We maintain road banks, orchards and overgrown paddocks for councils and farms. Our crews need a remote controlled tracked flail mower that can also be steered by hand, so that nobody has to stand on the steep part.

1. Cut 680 mm wide. Cutting height must adjust without tools over at least 20 to 80 mm.
2. Travel at 1 m/s with 1,800 W of rated drive power. Climb and park on a 20° grass slope without a rider.
3. Work three ways: by radio, walked behind, and with a standing operator of 1,200 N (about 120 kg) on level ground. Grip height must adjust over at least 1,100 to 1,200 mm at every cutting height.
4. Drive straight through a 1,000 mm gateway and stow on a 2.0 m trailer bed. Dry mass 350 kg at most.
5. Mow for 1.5 hours at full load without a stop. Also drive for 30 minutes inside a closed shed without exhaust fumes. Our depot chargers are 48 V.
6. When the operator lets go, or the radio link is lost, travel stops and the rotor is still within 7 seconds.
7. Hold back thrown stones; the machine will be tested to ISO 17101-2.
8. Knives must be changeable in the field with hand tools, without taking the rotor out.
9. It lives outdoors in wet grass, dust and mud, and meets hidden stumps.
10. We need 400 machines a year. The maker is a steel plate and sheet fabricator. It has no foundry or moulding shop, and it makes press tools only for pieces that repeat by the dozen in each machine. Its press brake cannot form deep, narrow channels in heavy plate.

# The design

Sizes are in mm. x runs forward from the track sprocket axis, y to the left from the middle, z up from the floor.

**What the brief asks of the structure**

1. **Load cases.** The machine is laid out for 295 kg, or 2.9 kN.
   - On 20° it needs 2.9 × sin 20° = 0.99 kN, plus about 0.27 kN of rolling drag.
   - The rider adds 1.2 kN behind the tracks.
   - The hardest blow is one front wheel stopped dead by a stump. Grip limits the push to 2.9 kN; with a rider, the motors' peak limits it to 3.1 kN. Stopping from 1 m/s adds 0.5 × 295 × 1² = 148 J, more with a rider, which neither force includes.

**Power for the rotor and for the tracks**

2. **A petrol engine drives the rotor, and an electric motor drives each track.**
   - All-battery loses. 6.6 kW for 1.5 h is 9.9 kWh, or eleven 48 V, 20 Ah packs of 9.5 kg. With engine and generator gone, the machine still weighs about 350 kg before a rotor motor is added.
   - All-mechanical loses because it cannot move in a closed shed with the engine off.
   - One such pack, topped up by a 1.2 kW generator, serves the tracks.

3. **Belts go over the left track by a cross shaft.** A direct belt would run through the middle of the cut, or need a crankshaft reaching past the track's outer face at y = 320. Two SPA belts drive a 25 mm cross shaft, and two more run down outside the head, at y = 389 and 404. Pulleys of 100 and 120 turn 3,600 rpm into 3,000. With tips at radius 158, the knives run at 50 m/s.

**Setting the cut without moving the belts**

4. **The head is bolted to the frame, and the whole body pitches about the sprocket axis.** A head lowered straight down by 80 would stretch the rotor belts' centres from 335 to 409; their tensioner takes up 32. Here the centres never change. Pitching 10.6° lowers the tips from 90 to 10, and the track frames can rock 11°.

5. **A hand wheel on a Tr20 x 4 screw swings the caster frame through 28°.** That takes about 92 mm, or 23 turns. The thread's 4° lead angle makes it self-locking.

**Tracks that rock, and a rider who must not rear the head**

6. **Drive.** Each track has a 900 W motor, a 24:1 gearbox and a 4 N m brake.
   - Eight teeth at 60 pitch give 480 per turn, so 125 rpm is 1 m/s.
   - The rated 62 N m at radius 76 gives 0.81 kN a track, 1.6 kN in all, against 1.26 kN needed.
   - The brakes hold 4 × 24 / 0.076 = 1.26 kN each.

7. **Bearings.** The track frame rocks on bronze bushes round a 60 mm trunnion, so its load bypasses the output shaft. The gearbox locates the output shaft; the outer 6005 bearing floats, so the two do not fight.

8. **Lock pins for riding.** At the step's rear edge (x = -900) the rider makes 1.08 kN m about the sprocket axis. Freely rocking tracks would let that rear the head. A 12 mm pin in each hanger stands under a stop on the frame, in one of nine holes, one per 10 mm of cut. At 245 radius each takes at most 2.2 kN with the rider in the middle; 4.4 kN on one alone bends it to about 190 MPa, against some 900 for 42CrMo4.

9. **Step.** It folds up. Let down, its arms bear on two 12 mm pins: 1.2 kN × 285 / 55 / 2 = 3.1 kN each, about 120 MPa in bending, or 240 if one takes it all, against 355.

**Casters that meet stumps**

10. **The caster frame is one bent 35 x 4 tube in S355.** 3.1 kN at the wheel axle gives about 340 MPa just past the gusset, against 355. The cross tube, twisted and bent at once, reaches yield by estimate. The 25 mm spindle sees about 270 MPa. The 8 mm forks are two bent halves, butt-welded, because the brake cannot form them in one.

**A rotor that cuts, stops and can be serviced**

11. **Nineteen pairs of Y knives in three rows sweep about 680.** They swing back from stones. The end pairs' bolts draw out inward, clear of the side plates.

12. **One jockey arm is both clutch and brake.** An electromagnet holds the rotor lever. When it drops, a spring slackens the belts and presses a shoe on a 110 mm drum: 240 N × 0.4 × 0.055 m = 5.3 N m. The rotor's 0.10 kg m² then stops in 5.9 s.

13. **Chain curtains close front and rear.** Spacers of 21 mm, between the chains and at each end of both rods, keep the gaps near 21, and the chains end below the knife tips. Without the end spacers the row could slide on a side slope and open up to 46 at its uphill end. With them its play is 46 - 2 × 21 = 4, so no gap passes 25.

**Controls and cables**

14. **The stop does not depend on the processor.** The safety lever's switch, or the receiver's fail-safe contact, feeds both the contactor coil and the rotor magnet.

15. **Routing.** Power cables pass tray, deck and bulkhead in grommets, and the cross shaft runs in a guard tube beside them. An eye on the handlebar keeps the harness off the muffler. A filtered fan cools the power tray.

**Making, at 400 a year**

- Frame, head and track plates: laser-cut S355 and S235, 3 to 12 thick, bent where needed and welded in jigs.
- Covers: mostly DC01 sheet, 1.5 and 2.
- Trunnions, hubs, housings and posts: turned. Rock bosses and caster posts are bored after welding, which would pull a finished bore.
- Pulleys: turned from continuous-cast iron bar, so no patterns.
- Rotor lugs and knives: 38 of each per machine, 15,200 a year, so these earn blanking dies.
- Counter-knives and sprockets: 450 HB wear plate, preheated where it is welded.
- Bought: engine, gearmotors, generator, battery, controllers, radio, tracks, belts, wheels, bearings, lead screw, chains, hand levers.

**Assembly**

1. Weld, bore and coat the frames.
2. Bolt the head to the frame with shims; add jockey, power tray, generator and engine.
3. Fit gearmotors, trunnions, track frames, sprockets and tracks.
4. Slide the finished rotor in from the left; close with the drive plate and bearings.
5. Add chains, casters, height screw, cross shaft, pulleys and belts.
6. Fit lid, handlebar, platform, covers, battery and hatch; test every stop.

For service, a hatch on the left opens to battery, fuse and board. A backed-off tension screw frees each track.

**Check against the brief**

1. Cut: met, about 680 wide, 10 to 90 high.
2. Speed and power: met. Slope: drive and brakes suffice; grip on wet grass to be tested. Downhill at the lowest cut the engine leans 20 + 10.6 = 30.6°; its maker must confirm the oil supply there.
3. Three ways of working: walking behind is met. Radio: not met, as the rotor must first be engaged by hand. A radio-worked actuator must bring the rotor lever to its magnet, and free it at once on any stop, even in mid-stroke; its force and mass are to be worked out. Rider: not met until the step can be levelled at low cuts and lets down only over set pins; the pins and stops carry 1,200 N. Balance on the rear idlers needs the centre of mass ahead of x = -167; to be weighed. Grips: met, 920 to 1,330 at the highest cut and about 1,050 to 1,430 at the lowest.
4. Gateway: met at 875 driving straight. Casters swinging round in reverse reach about 550 from the middle, so straighten first. Trailer: met, 1,650 long, 1,880 with casters and handlebar turned the worst way. Mass: met at 295 kg; piece weights may bring it to 310, so the four changes still to be made may add 40 at most between them.
5. Mowing: 6 L at about 3.3 L/h is 1.8 h; to be tested. Tracks at their rated 1.8 kW outrun the generator by 0.6 kW, or 0.9 of the battery's 0.96 kWh in 1.5 h before losses, so their mean draw must be worked out. Shed: met, 960 Wh against about 0.4 kW on the level. Chargers: a 48 V socket in the left wall takes 10 A; the buyer must still give their current and end voltage.
6. Stop: travel met, as the opened contactor applies the track brakes, 2.5 kN against 0.99 kN on 20°; rotor met by calculation at 5.9 s; to be tested with a worn lining. When the link is lost the receiver's delay comes first: with the lever's fall it may be 7 - 5.9 = 1.1 s at most, and is to be tested too. Under radio, letting go stops the rotor only if the transmitter has a hold-to-run switch, so the one bought with the receiver has a switch that works the fail-safe contact.
7. Thrown stones: to be tested, above all at the curtains' uphill ends.
8. Knives: met, as two 16 mm spanners undo each pair's M10 bolt under the raised flap.
9. Weather: sealed bearings and coated steel, to be tested. Stumps: not met until the casters are strengthened and buffered; then to be proof-loaded.
10. Tooling: met, as only lugs and knives need dies, castings are bought and the forks are bent in halves. Volume: not shown; hours per machine must be set against the maker's capacity.

**Trade-offs and weak spots**

- At the lowest cut the step slopes 10.6° and the caster swivels lean about 17°. Only 0.4° of rocking is then left for the tracks to tip nose-up, so they hardly follow rising ground. The step needs a second stop position that levels it for low cuts, with its tread cut back to clear the frame there.
- A rider's weight rests the track frames on their pins, which limits ground following. The pins must be moved before the cut is raised. The step must let down only when a pin stands close under each frame stop, and pins and hand wheel must then stay locked until it is folded up.
- The caster frame has no reserve in the stump case. Tube, spindles and forks must all be stronger for the push, and a buffer must take up the blow's energy, which stiffer steel would only pass on; that adds mass.
- The rotor tensioner's nut alone would bear on only 2.5 mm at each edge of its slot. A washer 25 across and 4 thick bridges the slot, as the brake stops the rotor through these belts; its hold at full torque is to be tested.
- Full charging takes roughly 1.5 kW from the rotor.

**Stumps, radio and riders: what the model still lacks**

Four changes called for above are not yet in the model that follows: the rotor lever's actuator, the step's second stop with its shorter tread, the interlock of step, pins and hand wheel, and the stronger, buffered casters. All four hold up its release.

design.py (build123d, millimetres) builds the pieces and their assembly, and ends with product, the parts list, where each made piece names the folder of its shop programs. Its other words: bodies: what moves as one, the first standing still; joins: how the copies of a body hold; joints: a tree, each at 0 in the pose drawn; stops: copies that meet at the end of a range; loops: pins that close a linkage; couples: gears, screws, belts and cables; rolls: how it runs on the floor; springs: their two ends; cables: drawn only; order: each copy with the way it comes from, and how far; show: about six seconds of the product at work; along: threaded on before the wire is fixed; carries: the load of its use; yearly: how many are made in a year; spec: the ratings, loads, sizes and flows of such a product; drives: what moves each axis. Part 1 of 7:

FILE: design.py
"""Tracked hybrid flail mower, 680 mm cut: petrol engine to the rotor, an electric motor to each track, handlebar and radio control.

x points forward, y to the left, z up. The origin lies on the floor under the sprocket axis.
Pairs of numbers are (x, z) in the side view; a third number rounds that corner, or chamfers it if negative.
"""

from functools import cache
from math import acos, asin, atan2, cos, degrees, dist, radians, sin, sqrt, tan

from build123d import *


def polar(centre, radius, angle):
    return (centre[0] + radius * cos(radians(angle)), centre[1] + radius * sin(radians(angle)))


def bearing_of(a, b):
    return degrees(atan2(b[1] - a[1], b[0] - a[0]))


def turned(point, centre, angle):
    return polar(centre, dist(centre, point), bearing_of(centre, point) + angle)


RIGHT, LEFT = SIDES = (-1, 1)
ORIGIN = (0, 0)

# Sheet and plate, with their inside bend radii
SKIN, THIN, SHEET, PLATE, THICK = 1.5, 2, 3, 5, 8
SKIN_R, SHEET_R, PLATE_R = 2, 4, 6
CLEAR = {4: 4.5, 5: 5.5, 6: 6.6, 8: 9, 10: 11, 12: 13.5}  # clearance holes, ISO 273
WASHER = {6: (6.4, 12, 1.6), 8: (8.4, 16, 1.6), 10: (10.5, 20, 2), 12: (13, 24, 2.5)}  # ISO 7089
END_WASHER_D, END_WASHER_T = 40, 4
KEY_W, KEY_H, KEY_L, KEY_DEPTH, KEY_START = 8, 7, 32, 4, 6  # DIN 6885 on a 25 shaft
SHAFT_D = 25
PRESS, SHAFT_PRESS, CASTER_PRESS, ROCK_PRESS = 0.02, 0.01, 0.04, 0.08  # interference of outer and inner bearing rings and of bushes, on the diameter
SLIP = 0.02  # play of a pilot, and of a bearing ring that must slide
CLINCH = {4: (5.4, 7.9, 2), 6: (8.7, 11, 4)}  # self-clinching nuts: hole, body, height
WELD_NUT = {8: (14, 6.5), 10: (17, 8), 12: (19, 10)}  # DIN 929: across flats, height
KEYWAY_TOP = SHAFT_D / 2 + 3.3
PLUNGER_THREAD, PLUNGER_NOSE, PLUNGER_STROKE, LOCK_HOLE = 16, 18, 10, 8.5  # index plunger M16 x 1.5, pin 8
PLUNGER_BOSS_D, PLUNGER_BOSS_L = 28, PLUNGER_NOSE - PLATE
TUBE_CORNER, TUBE_HOLE = 4, 8.5  # outside radius of square tube; M8 through round tube
PIN_D, ROCK_PIN_D = 12, 16  # welded stop pins
BOSS_D, BOSS_L, FLOATING_BOSS_L, SLEEVE_D, SLEEVE_L = 34, 34, 30, 20, 35  # pivots of the caster frame and the jockey arm
BUSH_D, BUSH_L = 16, 9  # pivots of the flails, the screw block and the rotor lever

# Main frame
FRAME_Y = 135  # inner face of the frame sides and tower walls
FRAME_OUT = FRAME_Y + PLATE
DECK_HALF, DECK_LOW, DECK_HIGH = 150, 290, 330
DECK_PATH = [(-505, DECK_LOW), (-225, DECK_LOW, PLATE_R), (-171, DECK_HIGH, PLATE_R), (215, DECK_HIGH)]
DECK_TOP, DECK_EAR_X = DECK_HIGH + PLATE, 234
FRAME_BOTTOM = 155
FRAME_OUTLINE = [(-631, 212, 15), (-631, 168), (-644, 150, 14), (-634, 131, 12), (-604, 131, 12), (-590, FRAME_BOTTOM, 10), (72, FRAME_BOTTOM, 15),
                 (106, 228, 20), (190, 282, 20), (218, 284, 8), (228, DECK_HIGH, 3), DECK_PATH[2], (*DECK_PATH[1][:2], PLATE_R + PLATE), DECK_PATH[0], (-561, 212, 8)]
FRAME_WINDOW = [(-540, 184, 6), (-330, 184, 6), (-330, 240, 6), (-492, 266, 6)]
HEAD_BOLTS, TOWER_TIE = [(129, 306), (208, 306)], (385, 503)
BELLY_X, BELLY_Z, BELLY_BOLTS = (-420, -80), 147, [(-390, 169), (-190, 169)]
TIP_GUARD = [(-644, 69, 3), (-600, 88, 30), (-515, 98, 10), (-440, 181, 5), (-590, 181, 5), (-590, 150, 10)]
TIP_BOLTS, TIP_SLOTS = [(-528, 169), (-468, 169)], [(-556, 110), (-534, 110)]
HOOP_D, HOOP_HALF, HOOP_TOP, HOOP_R = 12, 110, 305, 30
DECK_CABLE_HOLES, GROMMET_HOLE = [(x, -115) for x in (118, 164)], 26
BULKHEAD_X, BULKHEAD_BOTTOM, BULKHEAD_HOLES = 70, 168, [(s * 113, 311) for s in SIDES]
FIT_Y = FRAME_Y - 0.5  # outside of the bent pieces that slide in between the sides

# Tower and side cover
TOWER_TOP, TOWER_FLANGE_Y, TOWER_BOLT_Y = 690, 100, 112
TOWER_PATH = [(-5, 345), (-5, 606, SHEET_R), (41, TOWER_TOP, SHEET_R), (360, TOWER_TOP, SHEET_R), (425, 567, SHEET_R), (425, 492)]
TOWER_FLANGE_X, PEDESTAL_BOLTS_X, LID_BOLT_X = (45, 355), (95, 215), 335
LID_TOP, LID_PLAY = TOWER_TOP + SHEET, 1
LID_GLAND, PEDESTAL_GLANDS, LID_GROMMET_Y = (340, -86), [(125, 89), (165, 89)], 105
BATTERY_WINDOW = [(18, DECK_HIGH), (206, DECK_HIGH), (206, 512, 4), (18, 512, 4)]  # in the left wall
CHARGE_SOCKET = (385, 565)  # in the left wall
SERVICE_WINDOW = [(22, 562, 8), (215, 562, 8), (215, 660, 8), (52, 660, 8), (22, 605, 8)]  # to fuse, contactor and board
HATCH, HATCH_SCREWS = [(-3, 338, 4), (230, 338, 4), (239, 420, 40), (239, 676, 6), (37, 676, 6), (-3, 604, 6)], [(7, 380), (7, 585), (229, 440), (229, 640)]
# A fan on the hatch blows 60 m3/h of filtered air over the power tray and out past the battery, so their 170 W warm it by 9 K
FAN_AT, FAN_W, FAN_DEPTH, FAN_BORE, FAN_SCREW_PITCH = (88, 607), 80, 34, 76, 71.5
FAN_SCREWS = [(sx * FAN_SCREW_PITCH / 2, sy * FAN_SCREW_PITCH / 2) for sx in SIDES for sy in SIDES]
VENTS, VENT_W, VENT_PITCH, VENT_X, VENT_Z = 8, 6, 12, 30, (425, 497)
COVER_Y, COVER_BOTTOM, COVER_CREASE, COVER_FRONT, COVER_SLOPE, COVER_CHIN, COVER_BROW = 205, 376, 603, 426, 35, 490, 570
COVER_RIM = [(-10, COVER_CREASE), (-480, 520, 45), (-478, COVER_BOTTOM, 68), (60, COVER_BOTTOM)]
COVER_SCREWS, COVER_TAB_X, COVER_TAB_SCREW = [(-300, 470), (-18, 499), (88, 581)], (256, 316), (286, -116)
COVER_RIM_W, COVER_SILL_W, COVER_SILL_X = 91, 52, (-400, -8)  # the rim reaches to within 8 of the engine; underneath, the belt floor meets it
COVER_INSIDE, COVER_DEPTH = COVER_Y - SKIN, 61.5  # along the tower every edge comes to within 2 of the wall
PAN_Z, PAN_X, PAN_W, PAN_SLOPE, PAN_LAP = 343, (77, 236), 46, 65, 12  # closes the case under the jockey
FINGER_PLATE_X, FINGER_PLATE_Z = (206, 312), (468, 598)  # behind the slots that lie within 20 of the brake drum
SLOT_W, SLOT_PITCH, SLOT_ANGLE = 8, 46, 64
LOW_SLOTS, LOW_SLOT_AT, LOW_SLOT_L = 12, (-298, 405), (32, 86)
HIGH_SLOTS, HIGH_SLOT_AT, HIGH_SLOT_L = 4, (124, 513), 76
STAY_Y, POST_D, KEEPERS, KEEPER_L, COVER_BRACKET_X, COVER_BRACKET_Z = 145, 16, [(-300, 513), (-278, 396)], 40, (0, 30), 597
STAY = [(-290, DECK_LOW + PLATE), (-235, DECK_LOW + PLATE), (-286, 524, 10), (-311, 524, 10), (-311, 461, 10), (-290, 450, 10)]
STAY_WINDOW = [(-283, 303, 3), (-265, 303, 3), (-265, 321, 3), (-283, 321, 3)]

# Tracks
SPROCKET, IDLERS = (0, 240), [(-382, 110), (78, 110)]
TRACK_Y, TRACK_W, TRACK_PITCH, TRACK_LINKS, CARCASS, TREAD, CORD = 240, 160, 60, 26, 14, 14, 7.4
IDLER_R, SPROCKET_ROOT, SPROCKET_TIP, TEETH, SPROCKET_T, SPROCKET_CLOCK = 82, 69, 82, 8, 12, 72
ROCK = 11  # each way
CHEEK_Y, CHEEK_Z, CHEEK_NECK_Z, CHEEK_END_R = 62.5, (75, 137), (85, 129), 42
TENSION_TRAVEL, TENSION_SLACK, TENSION_PLATE_X = 12, 28, -250  # backed right off, the rear idler gives 55 of slack to lift the guide lugs over
BEAM_PATH = [(-15, 80), (-15, 140, PLATE_R), (-272, 140)]
YOKE_BACK, YOKE_H, TENSION_BOLT_L = 92, 44, 70
SPANNER_X, SPANNER_Z = (TENSION_PLATE_X + THICK, -182), 122  # beam and cheek open outward over the tension bolt and its lock nut
HUB_D, HUB_HALF, RIM_Y, RIM_W, RIM_WALL, AXLE_D, AXLE_SLEEVE_D = 58, 56, 29, 25, 6, 20, 27
B6204, B6005, B2206 = (20, 47, 14, 28.6), (25, 47, 12, 32), (30, 62, 20, 40)  # bore, outside, width, inner ring
HANGER_Y = TRACK_Y - CHEEK_Y - PLATE - THICK
HANGER = [(30, 85, 8), (30, 160, 30), (66, 245, 50), (20, 308, 52), (-150, 225, 25), (-304, 208, 12), (-304, 146, 12), (-240, 85, 8)]
BRACE_Y, BRACE_T, BRACE_R, BRACE_X, BRACE_WEB_H = 198, PLATE, 50, (-112, -26), 50  # a second cheek and two webs box the hanger in between boss and beam
ROCK_PIN, ROCK_SECTOR_T = (-95, 215), 12
# The track frames rock freely. A pin in each hanger, under a stop on the frame, only keeps the rider from rearing the head: a hole for each 10 of cut from 90 to 10, in three rows
CUTS, ROCK_LOCK_RS, ROCK_LOCK_ANGLE, ROCK_LOCK_STEP = 9, (245, 265, 285), 200, 1.325
ROCK_LOCKS = [polar(SPROCKET, ROCK_LOCK_RS[k % len(ROCK_LOCK_RS)], ROCK_LOCK_ANGLE - k * ROCK_LOCK_STEP) for k in range(CUTS)]
LOCK_PIN_D, LOCK_PIN_L, LOCK_PIN_HOLE, LOCK_PIN_PULL, LOCK_PLAY, LOCK_GUIDE_T, LOCK_GUIDE_R = 12, 30, 12.2, 12, 2, 10, 15  # at most 2.2 kN a pin with a rider
LOCK_SECTOR = [(*polar(polar(SPROCKET, r, ROCK_LOCK_ANGLE), LOCK_PIN_D / 2 + LOCK_PLAY + above, ROCK_LOCK_ANGLE - 90), 5) for r, above in ((228, 0), (228, 26), (302, 44), (302, 0))]
ROCK_SECTOR = [(-122, 176, 10), (-66, 176, 10), (-66, 256, 10), (-122, 256, 10)]
SCRAPER = [(-128, 140), (-116, 140), (-116, 162, 2), (-68, 162), (-58, 176, 1), (-116, 176, 2), (-116, 184, 3), (-128, 184, 3)]
TRUNNION_FLANGE_D, TRUNNION_FLANGE_T, TRUNNION_D, TRUNNION_SEAT, TRUNNION_L, TRUNNION_SPIGOT, TRUNNION_PCD = 124, 10, 60, 17, 80, 56, 100
ROCK_BOSS_D, ROCK_BOSS_L, ROCK_BUSH_D, BUSH_FLANGE, ROCK_PLAY, BEARING_FLOAT = 80, 50, 66, 3, 0.1, 1.5
SPROCKET_HUB_D, SPROCKET_HUB_L = 46, 42
GEAR_RATIO, MOTOR_IN, GEARBOX_RECESS = 24, 63, 5

# Belt drive: SPA belts, 12.7 x 10, in ISO 4183 grooves
CRANK, CROSS, GENERATOR, ROTOR = (-365, 435), (290, 549), (-85, 405), (438, 248)
ENGINE_FACE, CRANK_D, CRANK_KEY = 105, 25.4, 6.35
ENGINE_BOLTS, ENGINE_SLIDE, GENERATOR_SLIDE = [(x, y) for x in (-440, -275) for y in (-80, 25)], (-20, 5), (-28, 6)  # with the jockey, 3 % of the main belts' length
GENERATOR_TAPS, GENERATOR_FACE, GENERATOR_FLANGE = [(26, 56), (-26, -58), (26, -58)], 107, 16
GENERATOR_BOLTS = [(GENERATOR[0] + x, GENERATOR[1] + z) for x, z in GENERATOR_TAPS]
CASE_Y, GENERATOR_BRACKET_X, GENERATOR_BRACKET_TOP, BELT_FLOOR_X, BELT_FLOOR_Z = GENERATOR_FACE + PLATE, (-245, -12), 495, (-412, -24), 358  # bracket, shield and floor close the belt case on its inner side
BELT_SHIELD_BOLTS = [(x, 484) for x in (-225, -110)]
BELT_W, BELT_H, GROOVE_DEPTH, GROOVE_ANGLE, GROOVES, PULLEY_W, PULLEY_HUB_D, PULLEY_HUB_L = 12.7, 10, 14, 34, (10, 25), 35, 50, 14
ENGINE_PULLEY_R, PULLEY_R, GENERATOR_PULLEY_R = 52.75, 62.75, 37.75  # datum diameters 100, 120 and 70
MAIN_BELT_Y, SIDE_BELT_Y, ENGINE_PULLEY_Y = 150, 379, 115
JOCKEY_PIVOT, JOCKEY, JOCKEY_R, JOCKEY_W, JOCKEY_ARM_Y, JOCKEY_ARM_T, JOCKEY_SWING = (245, 455), (120, 469.5), 67.5, 38, 142, THICK, 14  # a back idler of 1.35 times the small pulley
DRUM_R, DRUM_WALL, BRAKE_Y = 55, 8, MAIN_BELT_Y + PULLEY_W + 1.5
BRAKE_ANGLE, BRAKE_L, BRAKE_W, LINING_T, BRAKE_SHOE_H, BRAKE_SCREWS = 260, 30, 12, 6, 13, (-8, 8)  # 240 N on the drum: 5.3 N m stop the rotor's 0.10 kg m2 in under 6 s, until 2.7 of the lining are worn
BRAKE_CENTRE, BRAKE_TURN, BRAKE_SOLE = turned(CROSS, JOCKEY_PIVOT, -JOCKEY_SWING), BRAKE_ANGLE - JOCKEY_SWING - 270, DRUM_R + LINING_T + BRAKE_SHOE_H
SPRING_PINS, SPRING_PIN_D, SPRING_Y = [(209, z) for z in (462, 354)], 10, 164
CABLE_EYE, CABLE_STOP_AT, PULL_ANGLE = (111, 580), (163, 607), 19  # the arm follows 12 of belt growth, and the slack side still has 110 N, which pass 23 N m
CLUTCH_CABLE_HOLE, CLUTCH_HOLE = (306, 648), 32
FLANGE_BEARING_BOLTS = [(CROSS[0], CROSS[1] + k * 49.5) for k in SIDES]  # UCFL205
SHAFT_GUARD_D, SHAFT_GUARD_Y = 48, (-92, 316)  # from bearing to bearing, through the left wall
SIDE_ANGLE = bearing_of(ROTOR, CROSS)
TENSIONER_R = 52.75  # an inside idler of datum diameter 100
TENSIONER_WASHER = (10.5, 25, 4)  # bridges the slot under the nut
TENSIONER, *TENSIONER_SLOT = (polar(polar(ROTOR, along, SIDE_ANGLE), across, SIDE_ANGLE + 90) for along, across in ((220.3, 110.9), (242, 77), (201, 141)))  # 29 of slack to fit the belts, 32 to take up
GUARD_Y, GUARD_POSTS = 432, (95, 170)
GUARD_RIM = [(-77, -8), (-77, -77, 62), (412, -77, 62), (412, 36, 62), (198, 216, 62), (-77, 48, 62), (-77, 8)]  # along and across the belts

# Cutting head
HEAD_Y = 350  # inner face of the side plates
HEAD_OUT = HEAD_Y + PLATE
HOOD_CENTRE, HOOD_R, HOOD_SLOPE = (436, 279), 204, -35
HOOD_TOP, HOOD_BACK = HOOD_CENTRE[1] + HOOD_R, HOOD_CENTRE[0] - HOOD_R
HOOD_PATH = [polar((519, HOOD_TOP), 51, HOOD_SLOPE), (519, HOOD_TOP, SHEET_R), (HOOD_BACK, HOOD_TOP, HOOD_R - SHEET), (HOOD_BACK, 205)]
HEAD_OUTLINE = [(228, 88, 110), (640, 88, 280), (745, 330, 15), (520, 487, 20), (228, 487, 208)]
LIP_PATH = [(738, 330), (694, 361, SHEET_R), (678, 338)]
RIB_T, SHIM_T = 6, 1  # the head slides in with play; shims take it up at the bolts
RIB_Y = FRAME_Y - SHIM_T - RIB_T
RIB = [(HOOD_BACK, 235), (HOOD_BACK, HOOD_CENTRE[1]), (405, HOOD_CENTRE[1]), (405, 522, 10), (362, 522, 15), (335, 486, 20), (256, 428, 120), (218, 345, 20), (218, 326), (110, 326, 8), (110, 286, 8), (205, 280, 20)]
ROTOR_PCD, HOUSING_D, HOUSING_FLANGE, HOUSING_BOSS_D, HOUSING_SPIGOT_D, HOUSING_SPIGOT_L = 104, 125, 10, 76, 70, 12
SHIELD_BOLT, WRAP_RING_D, WRAP_RING_WALL, WRAP_RING_L = (479, 166), 127, 4, 12
ARCH_R = 163  # opening in the left side through which the rotor goes in
DRIVE_PLATE = [(268, 112, 20), (330, 90, 40), (470, 90, 60), (608, 132, 15), (622, 250, 100), (612, 352, 15), (545, 392), (505, 412), (468, 448), (426, 448, 20), (324, 660, 68), (216, 608, 68), (147, 326, 70), (228, 272, 20), (230, 170, 40)]
DRIVE_PLATE_BOLTS = [polar(ROTOR, 182, a) for a in (-35, 30, 85, 130, 170, 215)]
COUNTER_T, COUNTER_R, COUNTER_TOOTH, COUNTER_TEETH = 4, 10, 12, 17
UPPER_COUNTER_X, UPPER_COUNTER_TIP, UPPER_BOLT_X, UPPER_BOLTS_Y, UPPER_END_BOLT = 486, 412, 445, (-315, -70, 70, 315), (517, 455)
FRONT_COUNTER_BOLTS, FRONT_COUNTER_SET_BACK = [(639, 203), (659, 294)], 34
COUNTER_RIB_H, COUNTER_RIB_BEND, COUNTER_RIB_TOE = 45, 60, 42  # round its toe the front chains stay 12 short of the knives
CHAIN_RODS, CHAIN_ROD_D, CHAIN_ROD_TAP, CHAINS, CHAIN_PITCH = [(260, 186), (698, 298)], 10, 16, 25, 27.15
REAR_LINKS, FRONT_LINKS = 3, 5  # both curtains end below the knives' tips
CHAIN_SPACER_D, CHAIN_SPACER_L = 14, 21  # they keep the chains spread on a side slope
CHAIN_BAFFLE = [(HOOD_BACK + SHEET, 232), (274, 192, SHEET_R), (274, 108, SHEET_R), (294, 108)]  # 10 clear of the knives; round its toe the rear chains stay 12 short of them
FLAP_HINGE, FLAP_ANGLE, FLAP_L, FLAP_HEEL, FLAP_RISE, FLAP_RANGE = (578, 458), 63, 235, 10, 14, (-98.3, 5)
STAND_X, STAND_W, STAND_SLEEVE_W, STAND_Z, STAND_SLEEVE_TOP, STAND_CLAMP_Z, STAND_TRAVEL, FOOT_T = 322, 30, 35, (120, 544), 256, 185, 114, 6
STAND_Y = HEAD_OUT + STAND_SLEEVE_W / 2
TEE_SCREW_L = 16  # the stand's clamp screw is turned by hand

# Rotor: 19 pairs of Y knives in three rows
ROTOR_TUBE_D, ROTOR_TUBE_WALL, ROTOR_TUBE_Y, ROTOR_DISC_D, STUB_D, STUB_IN = 89, 4, (-328, 333), 114, 38, 70
FLAIL_R, FLAIL_PITCH, TIP_R, LUG_R = 72, 34, 158, 14
FLAILS = [(k * FLAIL_PITCH, 90 + 120 * abs(k)) for k in range(-9, 10)]  # y and angle
KNIFE_T, KNIFE_R, KNIFE_BEND, KNIFE_SHANK_W, KNIFE_BLADE_W, KNIFE_BLADE_L, KNIFE_BEVEL, KNIFE_LAND = 4, 10, 40, 30, 42, 41, 5, 1
KNIFE_ANGLE = round(degrees(atan2(KNIFE_T - KNIFE_LAND, KNIFE_BEVEL)))
KNIFE_SHANK_L = round(TIP_R - FLAIL_R - (KNIFE_R + KNIFE_T) * sin(radians(KNIFE_BEND)) - KNIFE_BLADE_L * cos(radians(KNIFE_BEND)))
ROTOR_BEARING_Y = {RIGHT: 352, LEFT: 354}  # self-aligning, as their housings stand on unmachined plates

# Caster frame and cutting height
CASTER_PIVOT, CASTER_X, CASTER_Y, CASTER_LIFT = (529, 425), 880, 385, 28
CASTER_TUBE_D, CASTER_TUBE_WALL, CASTER_TUBE_R, CASTER_CORNER, CASTER_SLOPE = 35, 4, 70, (515, 524), -33.5
CASTER_ARM_L = (CASTER_X - CASTER_CORNER[0]) / cos(radians(CASTER_SLOPE))
CASTER_POST_D, CASTER_POST_Z, SPINDLE_D, SPINDLE_STUB_D, SPINDLE_FILLET, CASTER_BUSH_D = 42, (237, 333), 25, 20, 0.8, 30  # one wheel may take the tracks' whole push, 3.1 kN with a rider; tube, spindle and fork must still be strengthened for it, and buffered
WHEEL_D, WHEEL_W, TRAIL, FORK_TOP, FORK_HALF, FORK_T, FORK_R = 205, 65, 65, 226, 45, THICK, 18
WHEEL_AXLE = (CASTER_X - TRAIL, WHEEL_D / 2)
BUMPER_D, BUMPER_WALL, BUMPER_R, BUMPER_BOLT, BUMPER_TOP = 20, 3, 35, (800, 378), (843, 418)
BUMPER_Y = CASTER_Y - PLATE / 2 - BUMPER_D / 2
SCREW_Y, SCREW_BLOCK, SCREW_PIN, SCREW_D, SCREW_LEAD = 228, (265, 662), (558, 622), 20, 4  # Tr20 x 4 and its block
SCREW_SPAN = dist(SCREW_BLOCK, SCREW_PIN)
SCREW_TRAVEL = SCREW_SPAN - dist(SCREW_BLOCK, turned(SCREW_PIN, CASTER_PIVOT, CASTER_LIFT))
SCREW_JOURNAL, SCREW_TIP, SCREW_NUT_L, NUT_TUBE_D, NUT_TUBE_WALL, NUT_SEAT = 14, 172, 30, 30, 2.5, 24.9
ARM_GAP, ARM_SLEEVE_D = NUT_TUBE_D / 2 + 0.5, 16.5
BLOCK_W, BLOCK_BORE, BLOCK_TAP, BLOCK_Y, BLOCK_EAR_Y, SCREW_BRACKET_Z = 30, SCREW_JOURNAL + 0.03, 20, (143.5, SCREW_Y + 41.5), SCREW_Y + 45, 617
SCALE_Y, SCALE_SCREWS, SCALE_TAP = (10, 30), [(s * 8, 20) for s in SIDES], 12

# Platform
PLATFORM_HINGE, PLATFORM_FOLD, PLATFORM_OVER = (-615, 190), 85, 12
PLATFORM_HALF, PLATFORM_X, PLATFORM_DROP, PLATFORM_SKIRT, HINGE_BAR_D, HINGE_BAR_TAP = 165, (-285, -20), 17, 65, 25, 24
HINGE_Y, PLATFORM_RIB_X, PLATFORM_RIB_H = FRAME_OUT + WASHER[10][2], -113, 25
PLATFORM_ARM_Y, PLATFORM_STOP, PLATFORM_LOCK = HINGE_Y + 0.5, (55, 5), (40, -14)  # from the hinge, with the platform let down
PLATFORM_ARM = [(-130, -PLATFORM_DROP), (-8, -PLATFORM_DROP), (20, -28, 10), (66, -28, 8), (66, PLATFORM_STOP[1] - PIN_D / 2, 2), (36, PLATFORM_STOP[1] - PIN_D / 2, 8), (8, 21, 20), (-130, -8, 4)]

# Handlebar; its own sizes run along the bar from the tilt axis
SWING_X, SWING, PEDESTAL_X, PEDESTAL_TOP, PEDESTAL_HALF, PEDESTAL_FOOT = 150, 30, (57, 240), 728, 70, 128
SWING_PIN_D, SWING_LOCK_R, SWING_STOP_R, SLIDE_PAD_HALF = 30, 78, 58, 48
SWIVEL_Z, SWIVEL_HALF, SWIVEL_X = PEDESTAL_TOP + SHEET, 60, (52, 222)
TILT_AXIS, BAR_ANGLE, TILT_RANGE, TILT_STEP = (208, 808), 26.5, (-15, 10), 5
TILT_LOCK_R, TILT_STOP_R, TILT_LOCK_ANGLE, TILT_SLEEVE_WALL = 222, 195, 178, 3.5
CHANNEL_HALF, CHANNEL_L, CHANNEL_TOP, CHANNEL_BOTTOM = 54, 290, 28, -27
BAR_D, BAR_WALL, BAR_R, BAR_START, BAR_SPLAY, BAR_KNEE, GRIP_Y, GRIP_ANGLE, GRIP_REACH, GRIP_L, GRIP_BORE = 25, 3, 50, 60, 330, 777, 280, 4.5, 232, 108, 24.2
BAR_COAT = 0.2  # room for the paint between each bar and its flange
BAR_Y, BAR_BOLTS = CHANNEL_HALF - SHEET - BAR_COAT - BAR_D / 2, [(-263, 0), (-100, 0)]
BRIDGES_X, BRIDGE_H = (-307, -76), 20  # behind the rear bolts and ahead of the front ones
CONSOLE_HALF, CONSOLE_TOP = 129, 1173
CONSOLE_PATH = [(-305, 1051), (-297, 1086, SKIN_R), (-368, CONSOLE_TOP, SKIN_R), (-480, CONSOLE_TOP, SKIN_R), (-480, 1139)]
LEAD_HOLE, LEAD_HOLES = 14, [(s * 56, 1155) for s in SIDES]
CONSOLE_COVER, CONSOLE_COVER_SCREWS, CONSOLE_WINDOW, NOSE_HOLE = (76, 190), [(0, s * 84) for s in SIDES], (52, 140), 18
CHANNEL_HOLE, EYE_AT, EYE_REACH = (-205, 0), (-235, 5), 22  # where the clutch cable comes up, and the eye that carries the harness
CONSOLE_SCREWS, CONSOLE_TRAY_X, CONSOLE_FLANGE_X = [(-675, 4), (-625, 4)], (-765, -565), (-690, -610)
DIAL, STOP_BUTTON, KEY_SWITCH, THROTTLE, PANEL_HOLE = (-412, -32), (-412, 32), (-452, 0), (-420, 92), 22.5  # 22 mm panel devices
LEVER_PIVOT, LEVER_Y, LEVER_W, LEVER_UP, LEVER_SWING = (-690, 13), -90, 12, 134, 75
LEVER_TAIL, TAIL_ANGLE, LEVER_EYE_R, ARMATURE_R, LEVER_STOP_X = 96, 30, 73, 86, 110  # the tail is cranked back, so that its eye swings about the cable's line

# Electrics on the power tray, (x, y)
BATTERY, BATTERY_AT, BATTERY_BOLTS = (180, 190, 172), (112, 0), [(x, y) for x in (90, 170) for y in (-65, 65)]
TRAY_X, TRAY_TOP, TRAY_SCREWS = (5, 240), 545, [(30, 528), (222, 528)]
RISER_X, RISERS_Y, RISER_HOLE, TONGUE_Y = 249, (-68, 60, 86, 112), 20, (-92, 126)  # the power cables pass the tray in grommets, behind the shaft guard
BATTERY_SOCKET, BATTERY_PLUG = (45, 135), (56, 26, 36)  # on its left face, (x, z)
CONTROLLERS, CONTACTOR, FUSE, REGULATOR, CONVERTER, BOARD_AT = [(85, -82), (85, 82)], (205, 0), (145, 0), (205, 85), (205, -85), (66, 0)
BOARD, BOARD_T, BOARD_CORNER, BOARD_HOLES, STANDOFF = (110, 74), 1.6, 3, [(x, y) for x in (-50, 50) for y in (-32, 32)], 10
PLUGS = {"left controller": (-32, 28), "console": (10, 28), "right controller": (-32, -28), "receiver": (-11, -28), "ignition": (14, -28), "contactor": (31, -28), "supply": (45, 0), "precharge": (-46, -13)}  # on the board
RECEIVER, RECEIVER_GAP, RECEIVER_SCREWS = (120, 110, 48), 8, (-24, 24)


# ---------------------------------------------------------------- sketch and sheet-metal features


def rounded(corners, closed):
    """The lines and arcs along a run of corners."""
    points, stops = [Vector(*c[:2]) for c in corners], []
    for i, corner in enumerate(corners):
        here, size = points[i], corner[2] if len(corner) > 2 else 0
        if not size or not closed and i in (0, len(corners) - 1):
            stops.append((here,))
            continue
        back, on = (points[i - 1] - here).normalized(), (points[(i + 1) % len(points)] - here).normalized()
        half = acos(back.dot(on)) / 2
        if size < 0:
            stops += [(here - back * size,), (here - on * size,)]
        else:
            stops.append((here + back * size / tan(half), here + (back + on).normalized() * size * (1 / sin(half) - 1), here + on * size / tan(half)))
    edges = []
    for i, stop in enumerate(stops):
        following = stops[(i + 1) % len(stops)][0]
        if len(stop) > 1:
            edges.append(Edge.make_three_point_arc(*stop))
        if (closed or i < len(stops) - 1) and (following - stop[-1]).length > 1e-6:
            edges.append(Edge.make_line(stop[-1], following))
    return edges


def face_of(edges):
    face = Face(Wire(edges))
    return face if face.normal_at().Z > 0 else -face


def offset_path(corners, t):
    """Both faces of a sheet that lies to the left of a path; a corner's third number is its inside radius."""
    points = [Vector(*c[:2]) for c in corners]
    ways = [(b - a).normalized() for a, b in zip(points, points[1:])]
    near, far = [], []
    for corner, here, a, b in zip(corners, points, [ways[0], *ways], [*ways, ways[-1]]):
        r, left_turn = corner[2] if len(corner) > 2 else 0, a.cross(b).Z > 0
        there = here + Vector(0, 0, 1).cross(a + b) * t / (1 + a.dot(b))
        near.append((here.X, here.Y, r + t * left_turn))
        far.append((there.X, there.Y, r + t * (not left_turn)))
    return near, far


def wrap(wheels):
    """The anticlockwise path round wheels (x, z, radius); a wheel with a negative radius presses from outside."""
    runs = []
    for a, b in zip(wheels, [*wheels[1:], wheels[0]]):
        angle = bearing_of(a, b) - degrees(acos((a[2] - b[2]) / dist(a[:2], b[:2])))
        runs.append((angle, polar(a, a[2], angle), polar(b, b[2], angle)))
    edges = []
    for wheel, (arrives, _, start), (leaves, end, onward) in zip(wheels, [runs[-1], *runs], runs):
        sweep = (leaves - arrives) % 360 - 360 * (wheel[2] < 0)
        edges += [Edge.make_three_point_arc(start, polar(wheel, wheel[2], arrives + sweep / 2), end), Edge.make_line(end, onward)]
    return edges


class Outline(BaseSketchObject):
    """A closed outline through corners."""

    def __init__(self, corners, mode=Mode.ADD):
        super().__init__(face_of(rounded(corners, True)), mode=mode)


class Section(BaseSketchObject):
    """The section of a bent sheet that lies to the left of a path."""

    def __init__(self, corners, t):
        near, far = offset_path(corners, t)
        ends = [Edge.make_line(near[k][:2], far[k][:2]) for k in (0, -1)]
        super().__init__(face_of([*rounded(near, False), ends[1], *rounded(far[::-1], False), ends[0]]))


class Hull(BaseSketchObject):
    """The outline stretched anticlockwise round circles (x, y, radius)."""

    def __init__(self, circles, mode=Mode.ADD):
        super().__init__(face_of(wrap(circles)), mode=mode)


class Holes(BaseSketchObject):
    """Round holes of one diameter."""

    def __init__(self, d, centres, mode=Mode.SUBTRACT):
        super().__init__(Compound([Face(Wire.make_circle(d / 2)).moved(Location((*c[:2], 0))) for c in centres]), mode=mode)


class Slot(BaseSketchObject):
    """A straight slot between two centres."""

    def __init__(self, width, a, b, mode=Mode.SUBTRACT):
        super().__init__(face_of(wrap([(*a, width / 2), (*b, width / 2)])), mode=mode)


class ArcSlot(BaseSketchObject):
    """A slot that curves about a centre, between two angles."""

    def __init__(self, width, centre, radius, start, end, mode=Mode.SUBTRACT):
        half, middle = width / 2, (start + end) / 2
        flanks = [Edge.make_three_point_arc(*(polar(centre, r, a) for a in (start, middle, end))) for r in (radius - half, radius + half)]
        caps = [Edge.make_three_point_arc(*(polar(polar(centre, radius, a), half, a + k * way) for k in (0, 1, 2))) for a, way in ((end, 90), (start, -90))]
        super().__init__(face_of([flanks[0], caps[0], flanks[1], caps[1]]), mode=mode)


class Block(BasePartObject):
    """A box between two limits along each axis, with rounded edges if a radius is given."""

    def __init__(self, x, y, z, r=0, mode=Mode.ADD):
        box = Solid.make_box(x[1] - x[0], y[1] - y[0], z[1] - z[0], Plane((x[0], y[0], z[0])))
        super().__init__(box.fillet(r, box.edges()) if r else box, mode=mode)


class Rod(BasePartObject):
    """A cylinder between two points."""

    def __init__(self, d, a, b, mode=Mode.ADD):
        way = Vector(b) - Vector(a)
        super().__init__(Solid.make_cylinder(d / 2, way.length, Plane(a, z_dir=way)), mode=mode)


def fold(plane, a, b, t, r, angle):
    """Bends a flange up (or down, if negative) from the edge a-b of a sheet on plane, the metal lying left of the edge.
    Gives the flange's plane: x runs outward, y along the edge from a."""
    a, b, up = plane.from_local_coords(a), plane.from_local_coords(b), plane.z_dir
    along = (b - a).normalized()
    axis = Axis(a + up * (t + r if angle > 0 else -r), -along if angle > 0 else along)
    revolve(Face(Wire.make_polygon([a, b, b + up * t, a + up * t])), axis, abs(angle))
    reach, outward, up = (v.rotate(axis, abs(angle)) for v in (a - axis.position, along.cross(up), up))
    return Plane(axis.position + reach, x_dir=outward, z_dir=up)


def box_of(x, y, r=0):
    return [(x[0], y[0], r), (x[1], y[0], r), (x[1], y[1], r), (x[0], y[1], r)]


def ring_of(outer, inner, start, end, edge=0):
    """The half section of a ring, with chamfered edges."""
    return box_of((inner / 2, outer / 2), (start, end), -edge)


def circle_of(centre, pcd):
    return [polar(centre, pcd / 2, a) for a in (45, 135, 225, 315)]


def side_plane(y, at=ORIGIN, turn=0):
    """The side view from the right, at y."""
    return Plane((at[0], y, at[1]), x_dir=(cos(radians(turn)), 0, sin(radians(turn))), z_dir=(0, -1, 0))


def bent_path(points, r):
    """The centre line of a tube that is bent at each inner point."""
    return Wire(rounded_3d([Vector(p) for p in points], r))


def rounded_3d(points, r):
    edges, last = [], points[0]
    for before, here, after in zip(points, points[1:], points[2:]):
        back, on = (before - here).normalized(), (after - here).normalized()
        half = acos(back.dot(on)) / 2
        start, end = here + back * r / tan(half), here + on * r / tan(half)
        edges += [Edge.make_line(last, start), Edge.make_three_point_arc(start, here + (back + on).normalized() * r * (1 / sin(half) - 1), end)]
        last = end
    return [*edges, Edge.make_line(last, points[-1])]


def start_of(points):
    return Plane(points[0], z_dir=Vector(points[1]) - Vector(points[0]))


# ---------------------------------------------------------------- standard parts

HEXAGON = {5: (8, 3.5, 4.7, 6.2), 6: (10, 4, 5.2, 7), 8: (13, 5.3, 6.8, 9.2), 10: (16, 6.4, 8.4, 11.4), 12: (18, 7.5, 10.8, 14.4)}  # across flats; height of head, nut, lock nut


def hexagon(flats, height):
    """A chamfered hexagon standing on z = 0."""
    with BuildPart() as p:
        with BuildSketch():
            RegularPolygon(flats / 2, 6, major_radius=False)
        extrude(amount=height)
        with BuildSketch(Plane.XZ):
            Outline([ORIGIN, (flats * 0.6, 0), (flats * 0.6, height - flats * 0.06), (flats * 0.49, height), (0, height)])
        revolve(axis=Axis.Z, mode=Mode.INTERSECT)
    return p.part


@cache
def make_bolt(d, length):
    with BuildPart() as p:
        with BuildSketch(Plane.XZ):
            Outline([ORIGIN, (0, -length), (d / 2, -length, -0.6), (d / 2, 0)])
        revolve(axis=Axis.Z)
        add(hexagon(*HEXAGON[d][:2]))
    return p.part


@cache
def make_cap_screw(d, length):
    head, key = {3: (5.5, 2.5), 4: (7, 3), 5: (8.5, 4), 6: (10, 5), 8: (13, 6)}[d]
    with BuildPart() as p:
        with BuildSketch(Plane.XZ):
            Outline([(0, d), (0, -length), (d / 2, -length, -0.4), (d / 2, 0), (head / 2, 0), (head / 2, d, -d / 10)])
        revolve(axis=Axis.Z)
        with BuildSketch(Plane.XY.offset(d)):
            RegularPolygon(key / 2, 6, major_radius=False)
        extrude(amount=-0.55 * d, mode=Mode.SUBTRACT)
    return p.part


@cache
def make_set_screw(d, length):
    with BuildPart() as p:
        with BuildSketch(Plane.XZ):
            Outline([ORIGIN, (0, -length), (d / 2, -length, -0.6), (d / 2, 0)])
        revolve(axis=Axis.Z)
        with BuildSketch():
            RegularPolygon(d / 4, 6, major_radius=False)
        extrude(amount=-d / 2, mode=Mode.SUBTRACT)
    return p.part


@cache
def make_nut(d, lock=True, height=None):
    flats, _, plain, overall = HEXAGON[d]
    with BuildPart() as p:
        add(hexagon(flats, height or plain))
        if lock:
            with BuildSketch(Plane.XZ):
                Outline([(0, plain), (flats * 0.47, plain), (flats * 0.4, overall), (0, overall)])
            revolve(axis=Axis.Z)
        Rod(d, (0, 0, 0), (0, 0, overall), Mode.SUBTRACT)
    return p.part


@cache
def make_ring(inner, outer, height):
    """Washers, and the rings of ball bearings."""
    with BuildPart() as p:
        with BuildSketch():
            Circle(outer / 2)
            Holes(inner, [ORIGIN])
        extrude(amount=height)
    return p.part


def make_washer(d):
    return make_ring(*WASHER[d])


def make_inner_ring(size):
    return make_ring(size[0], size[3], size[2])


def make_outer_ring(size):
    return make_ring(size[3] + 0.2, size[1], size[2])


@cache
def make_circlip(inner, outer, t):
    with BuildPart() as p:
        with BuildSketch():
            Circle(outer / 2)
            Holes(inner, [ORIGIN])
            Outline(box_of((0, outer), (-2, 2)), Mode.SUBTRACT)
        extrude(amount=t)
    return p.part


@cache
def make_flanged_bush(bore, outer, flange, length):
    """z = 0 under its flange."""
    with BuildPart() as p:
        with BuildSketch(Plane.XZ):
            Outline([(bore / 2, -length), (outer / 2, -length, -0.5), (outer / 2, 0), (flange / 2, 0), (flange / 2, BUSH_FLANGE), (bore / 2, BUSH_FLANGE, -0.5)])
        revolve(axis=Axis.Z)
    return p.part


def keyway_face(shaft, depth):
    return Plane((shaft / 2 - depth, 0, 0), x_dir=(0, 0, 1), z_dir=(1, 0, 0))


@cache
def make_key(shaft=SHAFT_D, width=KEY_W, height=KEY_H, depth=KEY_DEPTH, length=KEY_L):
    """Round-ended key as it lies in its shaft, from z = 0."""
    with BuildPart() as p:
        with BuildSketch(keyway_face(shaft, depth)):
            Slot(width, (width / 2, 0), (length - width / 2, 0), Mode.ADD)
        extrude(amount=height)
    return p.part


def cut_keyway(start, shaft=SHAFT_D, width=KEY_W, depth=KEY_DEPTH, length=KEY_L):
    """The key's pocket in the shaft being built."""
    extrude(keyway_face(shaft, depth) * face_of(wrap([(start + width / 2, 0, width / 2), (start + length - width / 2, 0, width / 2)])), depth, mode=Mode.SUBTRACT)


@cache
def make_plunger():
    """Index plunger's body; z = 0 under its hexagon."""
    with BuildPart() as p:
        Rod(PLUNGER_THREAD, (0, 0, -PLUNGER_NOSE), (0, 0, 0))
        add(hexagon(19, 10))
        Rod(8.1, (0, 0, -PLUNGER_NOSE), (0, 0, 10), Mode.SUBTRACT)
    return p.part


@cache
def make_plunger_pin():
    tip = -PLUNGER_NOSE - PLUNGER_STROKE + 0.5
    with BuildPart() as p:
        with BuildSketch(Plane.XZ):
            Outline([(0, tip), (4, tip, -1), (4, 10), (9, 10), (9, 22), (15, 28, 2), (15, 38, 4), (0, 38)])
        revolve(axis=Axis.Z)
    return p.part


@cache
def make_gland():
    with BuildPart() as p:
        with BuildSketch(Plane.XZ):
            Outline([(5.5, -8), (8, -8), (8, 5.5), (10.6, 5.5), (10.6, 20), (7.6, 25), (5.5, 25)])
        revolve(axis=Axis.Z)
        with BuildSketch():
            RegularPolygon(9.5, 6, major_radius=False)
            Holes(11, [ORIGIN])
        extrude(amount=3.5)
    return p.part


def make_thin_nut(d, flats, height):
    with BuildPart() as p:
        add(hexagon(flats, height))
        Rod(d, (0, 0, 0), (0, 0, height), Mode.SUBTRACT)
    return p.part


@cache
def make_weld_nut(d):
    return make_thin_nut(d, *WELD_NUT[d])


@cache
def make_clinch_nut(d):
    """z = 0 on the sheet."""
    hole, body, height = CLINCH[d]
    with BuildPart() as p:
        with BuildSketch(Plane.XZ):
            Outline([(d / 2, -0.9), (hole / 2, -0.9), (hole / 2, 0), (body / 2, 0), (body / 2, height), (d / 2, height)])
        revolve(axis=Axis.Z)
    return p.part


@cache
def make_grommet(t, hole=GROMMET_HOLE, lip=2):
    with BuildPart() as p:
        with BuildSketch(Plane.XZ):
            r = hole / 2
            Outline([(r - 2.5, -2), (r + lip, -2), (r + lip, 0), (r, 0), (r, t), (r + lip, t), (r + lip, t + 2), (r - 2.5, t + 2)])
        revolve(axis=Axis.Z)
    return p.part


def groove(r, z):
    """The corners of a V groove in a rim of radius r, rising in z."""
    root = BELT_W / 2 - GROOVE_DEPTH * tan(radians(GROOVE_ANGLE / 2))
    return [(r, z - BELT_W / 2), (r - GROOVE_DEPTH, z - root), (r - GROOVE_DEPTH, z + root), (r, z + BELT_W / 2)]


@cache
def make_belt(*wheels):
    """An SPA belt whose back runs round the wheels."""
    sole = BELT_W / 2 - BELT_H * tan(radians(GROOVE_ANGLE / 2))
    with BuildPart() as p:
        for edge in wrap(wheels):
            across = Plane(edge @ 0, x_dir=Vector(0, 0, 1).cross(edge % 0), z_dir=edge % 0)
            section = across * face_of(rounded([(0, -BELT_W / 2), (BELT_H, -sole), (BELT_H, sole), (0, BELT_W / 2)], True))
            if edge.geom_type == GeomType.LINE:
                extrude(section, edge.length, dir=edge % 0)
            else:
                revolve(section, Axis(edge.arc_center, (edge @ 0 - edge.arc_center).cross(edge % 0)), degrees(edge.length / edge.radius))
    return p.part


# ---------------------------------------------------------------- main frame, tower and covers

PLATFORM_STOP_AT = (PLATFORM_HINGE[0] + PLATFORM_STOP[0], PLATFORM_HINGE[1] + PLATFORM_STOP[1])
PLATFORM_LOCK_AT = polar(PLATFORM_HINGE, dist(ORIGIN, PLATFORM_LOCK), bearing_of(ORIGIN, PLATFORM_LOCK) - PLATFORM_FOLD)


def make_frame_side():
    with BuildPart() as p:
        with BuildSketch():
            Outline(FRAME_OUTLINE)
            Outline(FRAME_WINDOW, Mode.SUBTRACT)
            Holes(TRUNNION_SPIGOT + 0.4, [SPROCKET])
            Slot(32, SPROCKET, (SPROCKET[0], FRAME_BOTTOM - 20))  # the gearmotor's shaft goes up through it
            Holes(CLEAR[10], circle_of(SPROCKET, TRUNNION_PCD))
            Holes(CLEAR[12], HEAD_BOLTS)
            Holes(CLEAR[10], [PLATFORM_HINGE])
            Holes(CLEAR[8], TIP_BOLTS)
            Holes(CLEAR[6], BELLY_BOLTS)
            Holes(PIN_D + 0.2, [PLATFORM_STOP_AT])
            Holes(PLUNGER_THREAD + 0.5, [PLATFORM_LOCK_AT])
        extrude(amount=PLATE)
    return p.part


def make_deck():
    with BuildPart() as p:
        with BuildSketch(Plane.XZ):
            Section(DECK_PATH, PLATE)
        extrude(amount=DECK_HALF, both=True)
        Block((DECK_PATH[-1][0], DECK_EAR_X), (FRAME_Y, DECK_HALF), (DECK_HIGH, DECK_TOP))  # carries the left wall's front leg
        with BuildSketch():
            Holes(CLEAR[6], BATTERY_BOLTS, Mode.ADD)
            Holes(GROMMET_HOLE, DECK_CABLE_HOLES, Mode.ADD)
            for x, y in ENGINE_BOLTS:  # slots to set the main belts
                Slot(CLEAR[10], *((x + way, y) for way in ENGINE_SLIDE), Mode.ADD)
        extrude(amount=DECK_TOP, mode=Mode.SUBTRACT)
    return p.part


def make_bulkhead():
    """Ties the frame sides together beside the trunnions."""
    with BuildPart() as p:
        with BuildSketch():
            Outline(box_of((-FRAME_Y, FRAME_Y), (BULKHEAD_BOTTOM, DECK_HIGH)))
            Outline(box_of((-85, 85), (BULKHEAD_BOTTOM + 40, DECK_HIGH - 40), 25), Mode.SUBTRACT)
            Holes(GROMMET_HOLE, BULKHEAD_HOLES)
        extrude(amount=PLATE)
    return p.part


def tower_wall(s):
    """A tower wall with its top flange turned inward."""
    edge, (rear, front) = TOWER_TOP - PLATE - PLATE_R, TOWER_FLANGE_X
    (back, _), (_, knee, _), _, _, (nose, brow, _), _ = TOWER_PATH
    back, nose = back + LID_PLAY, nose - LID_PLAY
    with BuildPart() as p:
        with BuildSketch():
            Outline([(back, DECK_TOP), (nose, DECK_TOP), (nose, brow, SHEET_R), (front + 10, edge), (rear - 9, edge), (back, knee, SHEET_R)])
            Holes(2 * (HOOD_R + 4), [HOOD_CENTRE])
            Holes(CLEAR[12], [TOWER_TIE])
            Holes(CLEAR[6], TRAY_SCREWS)
            if s == RIGHT:
                Holes(CLEAR[12], [*FLANGE_BEARING_BOLTS, JOCKEY_PIVOT])
                Holes(SHAFT_D + 7, [CROSS])
                Holes(CLUTCH_HOLE, [CLUTCH_CABLE_HOLE])
                Holes(SPRING_PIN_D + 0.2, SPRING_PINS[1:])
            else:
                Holes(SHAFT_GUARD_D + 0.4, [CROSS])
                Holes(PANEL_HOLE, [CHARGE_SOCKET])
                Holes(BUSH_D + 0.3, [SCREW_BLOCK])
                Outline(BATTERY_WINDOW, Mode.SUBTRACT)
                Outline(SERVICE_WINDOW, Mode.SUBTRACT)
                Holes(CLINCH[6][0], HATCH_SCREWS)
        extrude(amount=PLATE)
        flange = fold(Plane.XY, (front, edge), (rear, edge), PLATE, PLATE_R, 90 * s)
        root = FRAME_Y - PLATE_R
        with BuildSketch(flange):
            Outline(box_of((0, root - TOWER_FLANGE_Y), (0, front - rear)))
            Holes(CLEAR[8], [(root - TOWER_BOLT_Y, front - x) for x in (*PEDESTAL_BOLTS_X, LID_BOLT_X)])
            if s == RIGHT:
                Holes(CLINCH[6][0], [(root + COVER_TAB_SCREW[1], front - COVER_TAB_SCREW[0])])
        extrude(amount=PLATE)
    return p.part


def make_right_tower_wall():
    return tower_wall(RIGHT)


def make_left_tower_wall():
    return tower_wall(LEFT)


def make_tower_hatch():
    with BuildPart() as p:
        with BuildSketch():
            Outline(HATCH)
            Holes(CLEAR[6], HATCH_SCREWS)
            Holes(17, TRAY_SCREWS)
            with Locations(FAN_AT):
                Holes(FAN_BORE, [ORIGIN])
                Holes(CLINCH[4][0], FAN_SCREWS)
            for k in range(VENTS):
                Slot(VENT_W, *((VENT_X + k * VENT_PITCH, z) for z in VENT_Z))
        extrude(amount=THIN)
    return p.part


LID_SLOPE = bearing_of(TOWER_PATH[3], TOWER_PATH[4])
LID_FRONT = Pos(TOWER_PATH[3][0], 0, TOWER_TOP) * Rot(0, -LID_SLOPE, 0) * Pos(66, 0, SHEET)  # middle of the front slope
LID_BACK = Pos(TOWER_PATH[1][0], LID_GROMMET_Y, TOWER_PATH[1][1]) * Rot(0, -bearing_of(TOWER_PATH[1], TOWER_PATH[2]), 0) * Pos(48, 0, 0)  # under the rear slope
RECEIVER_BOLTS, RECEIVER_LEAD = [(-42, 0), (42, 0)], (0, 25)

def make_tower_lid():
    with BuildPart() as p:
        with BuildSketch(Plane.XZ):
            Section(TOWER_PATH, SHEET)
        extrude(amount=FRAME_OUT, both=True)
        with BuildSketch(Plane.XY.offset(TOWER_TOP)):
            Holes(CLEAR[8], [(x, s * TOWER_BOLT_Y) for x in (*PEDESTAL_BOLTS_X, LID_BOLT_X) for s in SIDES], Mode.ADD)
            Holes(CLEAR[6], [COVER_TAB_SCREW], Mode.ADD)
            Holes(20, PEDESTAL_GLANDS, Mode.ADD)
            Holes(PLUNGER_THREAD + 0.5, [LID_GLAND], Mode.ADD)
        extrude(amount=SHEET, mode=Mode.SUBTRACT)
        with BuildSketch(Plane(LID_FRONT)):
            Holes(CLINCH[6][0], RECEIVER_BOLTS, Mode.ADD)
            Holes(LEAD_HOLE, [RECEIVER_LEAD], Mode.ADD)
        extrude(amount=-SHEET, mode=Mode.SUBTRACT)
        with BuildSketch(Plane(LID_BACK)):
            Holes(GROMMET_HOLE, [ORIGIN], Mode.ADD)
        extrude(amount=SHEET, mode=Mode.SUBTRACT)
    return p.part


def gable(foot, lean, width):
    """The flange that closes an end of the cover's roof: x runs up its slope from the height foot, y outward from the tower."""
    crease, ridge = ((z - foot) / cos(radians(lean)) for z in (COVER_CREASE, COVER_CREASE + width / tan(radians(COVER_SLOPE))))
    return [ORIGIN, (ridge - 6, 0), (ridge - 6, 3.5), *[(crease, width)] * (crease > 0), (0, width)]


def make_side_cover():
    """Slotted belt cover; z = 0 is its inner face."""
    rear, shoulder, nose = COVER_RIM[0][0], COVER_FRONT - 22, COVER_FRONT - 3
    slope = radians(COVER_SLOPE)
    rise = (LID_TOP - COVER_CREASE - SKIN_R) / cos(slope)  # flat length of the sloping part
    with BuildPart() as p:
        with BuildSketch():
            Outline([COVER_RIM[0], *[(x, z, r + SKIN) for x, z, r in COVER_RIM[1:3]], (nose, COVER_BOTTOM), (nose, COVER_BROW), (shoulder, COVER_CREASE)])
            Holes(2 * (HOOD_R + 6), [HOOD_CENTRE])
            Holes(CLEAR[6], COVER_SCREWS)
            for k in range(LOW_SLOTS):
                foot = (LOW_SLOT_AT[0] + k * SLOT_PITCH, LOW_SLOT_AT[1])
                Slot(SLOT_W, foot, polar(foot, LOW_SLOT_L[0] + (LOW_SLOT_L[1] - LOW_SLOT_L[0]) * k / (LOW_SLOTS - 1), SLOT_ANGLE))
            for k in range(HIGH_SLOTS):
                foot = (HIGH_SLOT_AT[0] + k * SLOT_PITCH, HIGH_SLOT_AT[1])
                Slot(SLOT_W, foot, polar(foot, HIGH_SLOT_L, SLOT_ANGLE))
        extrude(amount=SKIN)
        front, depth, height = fold(Plane.XY, (nose, COVER_CHIN), (nose, COVER_BROW - 4), SKIN, SKIN_R, -90), COVER_DEPTH - SKIN_R, COVER_BROW - COVER_CHIN
        with BuildSketch(front):
            Outline([ORIGIN, (depth, 0), (depth, height), (1, height), (1, height - 4), (0, height - 4)])
        extrude(amount=SKIN)
        lean = bearing_of((nose, COVER_BROW), TOWER_PATH[3]) - 90
        with BuildSketch(fold(front, (depth, height), (1, height), SKIN, SKIN_R, -lean)):  # closes the roof's front end
            Outline(gable(COVER_BROW, lean, depth - 1))
        extrude(amount=SKIN)
        roof = fold(Plane.XY, (shoulder, COVER_CREASE), (rear, COVER_CREASE), SKIN, SKIN_R, -COVER_SLOPE)
        with BuildSketch(roof):
            Outline([ORIGIN, (rise, shoulder - TOWER_PATH[3][0]), (rise, shoulder - TOWER_PATH[2][0]), (0, shoulder - rear)])
        extrude(amount=SKIN)
        tab = fold(roof, (rise, shoulder - COVER_TAB_X[1]), (rise, shoulder - COVER_TAB_X[0]), SKIN, SKIN_R, COVER_SLOPE - 90)
        reach = COVER_Y - SKIN + tab.origin.Z + COVER_TAB_SCREW[1]
        with BuildSketch(tab):
            width = COVER_TAB_X[1] - COVER_TAB_X[0]
            Outline([ORIGIN, (reach + 12, 0, 6), (reach + 12, width, 6), (0, width)])
            Holes(CLEAR[6], [(reach, COVER_TAB_X[1] - COVER_TAB_SCREW[0])])
        extrude(amount=SKIN)
    return p.part


def make_cover_rim():
    (x, z), (rear, front), sill = COVER_RIM[0], COVER_SILL_X, (COVER_BOTTOM, COVER_BOTTOM + SKIN)
    way, lean = bearing_of(COVER_RIM[1], COVER_RIM[0]), 90 - bearing_of(COVER_RIM[0], TOWER_PATH[2])
    top = Plane((*polar((x, z), SKIN, way - 90), 0), x_dir=(*polar(ORIGIN, 1, way), 0), z_dir=(*polar(ORIGIN, 1, way + 90), 0))  # the underside of its upper run
    with BuildPart() as p:
        with BuildSketch():
            Section(COVER_RIM, SKIN)
        extrude(amount=-COVER_RIM_W)
        Block((rear, front), sill, (-COVER_RIM_W, -COVER_SILL_W), mode=Mode.SUBTRACT)
        Block((front, COVER_RIM[-1][0]), sill, (-COVER_RIM_W, -COVER_DEPTH), mode=Mode.SUBTRACT)
        with BuildSketch(fold(top, (0, 1), (0, COVER_DEPTH), SKIN, SKIN_R, 90 - lean - way)):  # closes the roof's rear end
            Outline([(u, COVER_DEPTH - 1 - v) for u, v in gable(z, lean, COVER_DEPTH - 1)])
        extrude(amount=SKIN)
    return p.part
